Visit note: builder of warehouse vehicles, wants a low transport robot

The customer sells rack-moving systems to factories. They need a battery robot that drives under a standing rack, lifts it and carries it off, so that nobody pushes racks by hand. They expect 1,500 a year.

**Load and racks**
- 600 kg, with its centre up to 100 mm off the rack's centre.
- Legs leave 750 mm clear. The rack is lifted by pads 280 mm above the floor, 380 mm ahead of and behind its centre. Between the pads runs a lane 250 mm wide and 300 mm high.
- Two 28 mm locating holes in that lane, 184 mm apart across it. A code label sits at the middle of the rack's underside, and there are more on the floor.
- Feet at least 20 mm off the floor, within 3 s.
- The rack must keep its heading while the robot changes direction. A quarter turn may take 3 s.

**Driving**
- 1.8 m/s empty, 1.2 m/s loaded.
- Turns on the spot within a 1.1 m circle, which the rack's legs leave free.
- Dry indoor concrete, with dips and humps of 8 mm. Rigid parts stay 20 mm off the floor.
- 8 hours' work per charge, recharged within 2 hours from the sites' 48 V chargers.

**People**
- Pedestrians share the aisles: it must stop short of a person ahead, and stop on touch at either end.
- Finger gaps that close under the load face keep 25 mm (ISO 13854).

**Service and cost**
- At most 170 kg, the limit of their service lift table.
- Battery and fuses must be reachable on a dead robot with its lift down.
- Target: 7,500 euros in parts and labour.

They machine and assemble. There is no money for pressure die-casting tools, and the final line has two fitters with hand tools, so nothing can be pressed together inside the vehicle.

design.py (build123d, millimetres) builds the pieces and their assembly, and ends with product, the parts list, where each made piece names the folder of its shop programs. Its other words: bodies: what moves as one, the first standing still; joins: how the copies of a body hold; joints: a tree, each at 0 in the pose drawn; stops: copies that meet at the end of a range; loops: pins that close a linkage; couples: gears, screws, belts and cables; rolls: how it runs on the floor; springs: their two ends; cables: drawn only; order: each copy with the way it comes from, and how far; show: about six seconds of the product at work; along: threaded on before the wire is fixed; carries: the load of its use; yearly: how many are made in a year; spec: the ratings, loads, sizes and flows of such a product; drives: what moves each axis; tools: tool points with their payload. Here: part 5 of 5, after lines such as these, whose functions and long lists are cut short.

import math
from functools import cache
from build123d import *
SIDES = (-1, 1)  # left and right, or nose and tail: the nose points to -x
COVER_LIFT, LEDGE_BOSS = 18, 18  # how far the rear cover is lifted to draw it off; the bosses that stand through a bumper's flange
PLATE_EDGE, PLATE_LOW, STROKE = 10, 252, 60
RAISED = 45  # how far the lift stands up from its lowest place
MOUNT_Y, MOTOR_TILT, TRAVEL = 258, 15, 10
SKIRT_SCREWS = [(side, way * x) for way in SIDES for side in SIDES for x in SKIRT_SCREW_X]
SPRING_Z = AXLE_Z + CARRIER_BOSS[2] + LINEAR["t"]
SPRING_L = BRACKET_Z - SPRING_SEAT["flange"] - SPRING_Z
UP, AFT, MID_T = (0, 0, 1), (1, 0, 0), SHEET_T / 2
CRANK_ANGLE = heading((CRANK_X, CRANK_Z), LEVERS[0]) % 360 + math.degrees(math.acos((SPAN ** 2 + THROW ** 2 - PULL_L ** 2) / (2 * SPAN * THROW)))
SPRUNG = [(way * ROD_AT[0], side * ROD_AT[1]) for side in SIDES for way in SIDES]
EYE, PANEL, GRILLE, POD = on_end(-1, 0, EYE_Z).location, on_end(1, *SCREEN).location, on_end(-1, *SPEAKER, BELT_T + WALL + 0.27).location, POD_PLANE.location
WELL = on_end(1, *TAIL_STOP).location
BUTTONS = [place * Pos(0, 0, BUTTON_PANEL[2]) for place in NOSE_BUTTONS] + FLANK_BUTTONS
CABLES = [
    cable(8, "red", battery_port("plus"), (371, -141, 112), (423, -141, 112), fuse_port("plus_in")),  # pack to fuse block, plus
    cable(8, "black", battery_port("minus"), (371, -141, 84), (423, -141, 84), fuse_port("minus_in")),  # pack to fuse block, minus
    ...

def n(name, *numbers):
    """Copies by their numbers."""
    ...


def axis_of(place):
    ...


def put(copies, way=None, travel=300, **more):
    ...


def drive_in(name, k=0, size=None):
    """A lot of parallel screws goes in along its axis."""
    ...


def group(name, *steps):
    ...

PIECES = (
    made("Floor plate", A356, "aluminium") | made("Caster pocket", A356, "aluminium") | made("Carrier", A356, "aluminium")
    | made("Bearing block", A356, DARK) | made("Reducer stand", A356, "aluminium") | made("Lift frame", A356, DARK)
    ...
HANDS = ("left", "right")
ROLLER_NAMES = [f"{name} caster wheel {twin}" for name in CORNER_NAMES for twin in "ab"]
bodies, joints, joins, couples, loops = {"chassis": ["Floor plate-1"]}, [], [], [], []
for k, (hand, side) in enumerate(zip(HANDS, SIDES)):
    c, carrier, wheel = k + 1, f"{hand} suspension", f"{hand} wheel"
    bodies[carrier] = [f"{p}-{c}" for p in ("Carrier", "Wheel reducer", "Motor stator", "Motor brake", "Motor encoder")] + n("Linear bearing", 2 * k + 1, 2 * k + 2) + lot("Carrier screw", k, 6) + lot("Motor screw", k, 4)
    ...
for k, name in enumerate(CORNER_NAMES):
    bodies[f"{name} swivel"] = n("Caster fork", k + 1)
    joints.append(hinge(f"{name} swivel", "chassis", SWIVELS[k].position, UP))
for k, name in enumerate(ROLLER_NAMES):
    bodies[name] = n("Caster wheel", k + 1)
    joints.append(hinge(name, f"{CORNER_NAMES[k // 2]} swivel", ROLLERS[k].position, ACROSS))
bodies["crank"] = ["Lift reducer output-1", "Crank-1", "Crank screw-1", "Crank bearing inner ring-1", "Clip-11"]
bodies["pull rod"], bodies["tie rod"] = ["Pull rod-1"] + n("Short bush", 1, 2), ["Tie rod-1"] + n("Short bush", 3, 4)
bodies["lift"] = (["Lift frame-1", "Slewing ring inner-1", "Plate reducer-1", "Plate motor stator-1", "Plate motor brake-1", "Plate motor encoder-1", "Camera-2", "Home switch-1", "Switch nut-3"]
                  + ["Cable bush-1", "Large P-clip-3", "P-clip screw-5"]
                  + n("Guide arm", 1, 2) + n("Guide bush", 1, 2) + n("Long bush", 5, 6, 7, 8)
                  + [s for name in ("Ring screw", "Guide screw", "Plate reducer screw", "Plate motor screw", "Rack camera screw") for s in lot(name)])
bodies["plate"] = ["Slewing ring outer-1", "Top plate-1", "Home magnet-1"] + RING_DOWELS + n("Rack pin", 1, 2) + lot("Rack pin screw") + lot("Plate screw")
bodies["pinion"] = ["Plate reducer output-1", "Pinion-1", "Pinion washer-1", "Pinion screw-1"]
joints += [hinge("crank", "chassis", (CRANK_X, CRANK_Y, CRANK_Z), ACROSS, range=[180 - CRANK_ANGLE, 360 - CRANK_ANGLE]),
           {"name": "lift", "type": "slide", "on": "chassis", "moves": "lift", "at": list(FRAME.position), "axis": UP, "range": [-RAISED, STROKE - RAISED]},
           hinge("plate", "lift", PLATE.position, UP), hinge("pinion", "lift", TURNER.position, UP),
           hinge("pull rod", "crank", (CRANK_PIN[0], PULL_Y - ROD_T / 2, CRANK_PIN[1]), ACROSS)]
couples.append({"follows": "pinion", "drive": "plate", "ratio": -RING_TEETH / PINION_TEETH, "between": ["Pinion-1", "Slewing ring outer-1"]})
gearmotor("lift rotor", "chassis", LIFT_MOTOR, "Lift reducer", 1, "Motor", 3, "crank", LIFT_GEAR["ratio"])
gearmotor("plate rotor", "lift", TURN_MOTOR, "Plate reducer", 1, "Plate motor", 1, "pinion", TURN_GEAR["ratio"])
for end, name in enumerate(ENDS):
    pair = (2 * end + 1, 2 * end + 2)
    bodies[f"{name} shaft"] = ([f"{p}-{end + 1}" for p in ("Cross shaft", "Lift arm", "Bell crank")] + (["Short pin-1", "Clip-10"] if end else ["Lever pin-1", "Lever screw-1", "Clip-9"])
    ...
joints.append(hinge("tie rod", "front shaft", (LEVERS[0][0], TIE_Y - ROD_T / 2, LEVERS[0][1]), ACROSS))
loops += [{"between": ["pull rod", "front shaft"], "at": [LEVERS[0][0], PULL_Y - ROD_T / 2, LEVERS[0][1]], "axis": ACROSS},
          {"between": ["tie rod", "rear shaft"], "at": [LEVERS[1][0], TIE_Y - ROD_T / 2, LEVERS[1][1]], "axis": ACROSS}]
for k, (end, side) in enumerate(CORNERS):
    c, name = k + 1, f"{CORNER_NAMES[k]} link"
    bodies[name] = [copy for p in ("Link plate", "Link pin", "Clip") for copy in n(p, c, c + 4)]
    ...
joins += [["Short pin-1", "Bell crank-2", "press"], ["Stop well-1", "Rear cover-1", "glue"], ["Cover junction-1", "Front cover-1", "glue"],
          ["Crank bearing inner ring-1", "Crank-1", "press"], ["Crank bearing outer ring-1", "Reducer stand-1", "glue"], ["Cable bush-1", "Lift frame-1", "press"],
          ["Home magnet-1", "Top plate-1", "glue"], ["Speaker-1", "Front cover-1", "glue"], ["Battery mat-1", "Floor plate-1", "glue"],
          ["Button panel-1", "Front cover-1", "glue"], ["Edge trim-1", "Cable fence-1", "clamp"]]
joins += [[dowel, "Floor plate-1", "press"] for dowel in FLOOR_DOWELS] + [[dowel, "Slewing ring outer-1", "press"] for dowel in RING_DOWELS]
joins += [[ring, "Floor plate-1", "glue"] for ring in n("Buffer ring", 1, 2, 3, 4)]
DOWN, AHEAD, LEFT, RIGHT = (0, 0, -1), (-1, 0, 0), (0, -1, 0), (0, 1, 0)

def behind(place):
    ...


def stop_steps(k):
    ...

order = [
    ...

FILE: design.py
    group("front cover", put("Front cover-1"), put("Front left belt panel-1", (-1, -1, 0), 60), put("Front right belt panel-1", (-1, 1, 0), 60),
          put("Left lens-1", (-1, -1, 0), 40), put("Right lens-1", (-1, 1, 0), 40), put("Left light strip-1", (1, 1, 0), 30), put("Right light strip-1", (1, -1, 0), 30),
          put("Sensor hood-1", UP, 200), drive_in("Hood screw"), put(["Depth camera-1", "Depth camera window-1"], axis_of(EYE), 60), drive_in("Depth camera screw"),
          put("Button panel-1", AHEAD, 40), put("Cover junction-1", DOWN, 40), stop_steps(0), put("Speaker-1", behind(GRILLE), 40), [step for k, b in enumerate(BUTTONS) for step in (put(f"Button-{k + 1}", axis_of(b), 30), put(f"Button nut-{k + 1}", behind(b), 20))]),
    group("rear cover", put("Rear cover-1"), put("Rear left belt panel-1", (1, -1, 0), 60), put("Rear right belt panel-1", (1, 1, 0), 60), put("Stop well-1", axis_of(WELL), 40), stop_steps(1),
          put("Touchscreen-1", axis_of(PANEL), 50), put("Screen clamp-1", behind(PANEL), 40), drive_in("Screen screw")),
    put("@front cover", UP), put("@rear cover", path=[[0, 0, COVER_LIFT], [500, 0, 0]]), drive_in("Deck screw"), *[drive_in("Skirt screw", k, 1) for k in range(len(SKIRT_SCREWS))],
    put("Charge pod-1", AFT, 50), drive_in("Pod screw"),
    *[step for k, side in enumerate(SIDES) for step in (put(f"Wheel arch-{k + 1}", (0, side, 0), 50), drive_in("Arch screw", k, 2))],
    group("top plate", put("Top plate-1"), put("Home magnet-1", DOWN, 20), put(n("Rack pin", 1, 2), UP, 30), drive_in("Rack pin screw")), put("@top plate", UP), drive_in("Plate screw"),
]

product = {
    "name": "Under-ride lifting transport robot, 600 kg",
    "yearly": 1500,
    "pieces": PIECES,
    "bodies": bodies,
    "joins": joins,
    "joints": joints,
    "loops": loops,
    "couples": couples,
    "stops": [{"joint": f"{hand} suspension", "at": at, "between": [f"Carrier-{k + 1}", stop]} for k, hand in enumerate(HANDS) for at, stop in ((-TRAVEL, f"Buffer ring-{2 * k + 1}"), (TRAVEL, f"Buffer-{k + 1}"))],
    "springs": [{"copy": f"Spring-{k + 1}", "from": [f"{HANDS[k // 2]} suspension", [*at, SPRING_Z]], "to": ["chassis", [*at, SPRING_Z + SPRING_L]]} for k, at in enumerate(SPRUNG)],
    # Each drive wheel presses with 570 N at any load, and the casters carry the rack: 400 kg on one, if they stand on a diagonal with the rack 100 off centre.
    "rolls": {"along": [-1, 0, 0], "wheels": [[f"{hand} wheel", f"Tread-{k + 1}"] for k, hand in enumerate(HANDS)] + [[name, f"Caster wheel-{k + 1}"] for k, name in enumerate(ROLLER_NAMES)]},
    # Wheels: 2.4 N m x 15 x 0.85; 2 m/s, empty, takes 3,200 rpm, a little over the motor's rated 3,000.
    # Crank: 2.4 N m x 200 x 0.8, held to the reducer's rating. Plate: the reducer's 40 N m x 7 x 0.95.
    "drives": [{"joint": f"{hand} wheel", "by": [f"Motor stator-{k + 1}", f"Motor rotor-{k + 1}"], "rated": 30, "peak": 45, "speed": 1273, "brake": True} for k, hand in enumerate(HANDS)]
              + [{"joint": "crank", "by": ["Motor stator-3", "Motor rotor-3"], "rated": 260, "peak": 330, "speed": 90, "brake": True},
                 {"joint": "plate", "by": ["Plate motor stator-1", "Plate motor rotor-1"], "rated": 250, "peak": 380, "speed": 64, "brake": True}],
    "tools": [{"on": "Top plate-1", "at": [0, 0, PLATE_LOW + RAISED], "payload_kg": 600}],
    "carries": [{"on": ["Top plate-1"], "newtons": 5900}],
    # Supply rails:
    #   48 V, 80 A: battery (15 cells, 54.8 V full), fuse block on the pack's own strap, contactor, Servo drive-1, Servo drive-2, on red and black cables of 16 and 10 mm2. The brake
    #     chopper lies on the drives' side of the contactor and burns what they return above 56 V: 540 J from a loaded stop, 370 J from lowering a rack.
    #   48 V, 35 A: charging contacts to the pack's 50 A charge fuse, on two cores of 10 mm2. The BMS keeps the contacts dead until a charger is on them.
    #   48 V, 3 A: the fuse block's 7.5 A fuse to the power board, on two cores of 0.75 mm2. The pack's data cable carries no supply: only the BMS's CAN, and the pair of the
    #     right flank button, which switches the whole pack off.
    #   24 V, 5 A: power board to the drives' logic, the touchscreen and the control board, which feeds the computer and the safety controller.
    #   24 V, 3 A of these: the brakes' rail, on a fuse of its own. It reaches each drive's brake outputs only through a relay output of the safety controller, two force-guided contacts in series.
    #   5 V, 3 A and 3.3 V, 0.8 A: made on the control board for its amplifier, controller and inertial sensor.
    # Motors: an orange hybrid cable takes phases, brake and encoder lines of each: 4 mm2 for the 750 W motors (20 A, 30 A peak), 1.5 mm2 for the plate's.
    #   Wheel motors: Servo drive-1. Lift and plate motors: Servo drive-2. Both have the pin-out of DRIVE_SOCKETS.
    # Sensors: laser scanner, depth camera, floor camera and rack camera go to the computer on blue cables, with their supply. The home switch and the three nose
    #   buttons go to inputs of the control board on grey cables; lights and speaker to its outputs on white ones. There is no fan.
    # Stop chain, on yellow cables: the scanner's two OSSDs, both stop buttons and both contact strips each have two test-pulsed channels and a coded socket on the safety controller.
    #   It cuts both channels of the drives' safe torque off, the precharge, the contactor, whose mirror contact it reads, and the brakes' rail, so that they fall in whatever the drives do.
    #   After a button or strip it stays off until the middle nose button resets it. In a stop, the left flank button, on an input of the safety controller, frees the wheels'
    #   brakes for pushing by hand: only if it was open before, while it is held, and under 0.3 m/s.
    # Speeds and fields: the safety controller reads both wheel encoders and both end switches of the lift, and picks the scanner's field set on two pairs of outputs.
    #   Up to 0.3 m/s: 0.5 m long and narrow enough for a rack's legs. Up to 0.8 m/s: 1.2 m. Both are longer by the rack's overhang. Above that: 3 m, to 2 m/s with the lift down and to 1.2 m/s otherwise. Spinning: the swept circle.
    #   Aft, where only the strip guards, it allows 0.08 m/s: loaded, at a friction of 0.3, that is a stop in 13 of the bumper's 16 mm.
    "cables": CABLES,
    "order": order,
    "show": [{"move": {"crank": 180 - CRANK_ANGLE}, "seconds": 1}, {"move": {"roll": 450}, "seconds": 1.5}, {"move": {"crank": 360 - CRANK_ANGLE}, "seconds": 1.5},
             {"move": {"plate": 180}, "seconds": 1.5}, {"move": {"roll": 900}, "seconds": 1.5}],
    "spec": {"size": [970, 650, None], "grams": 149000, "volts": 48, "run_hours": 8},
}
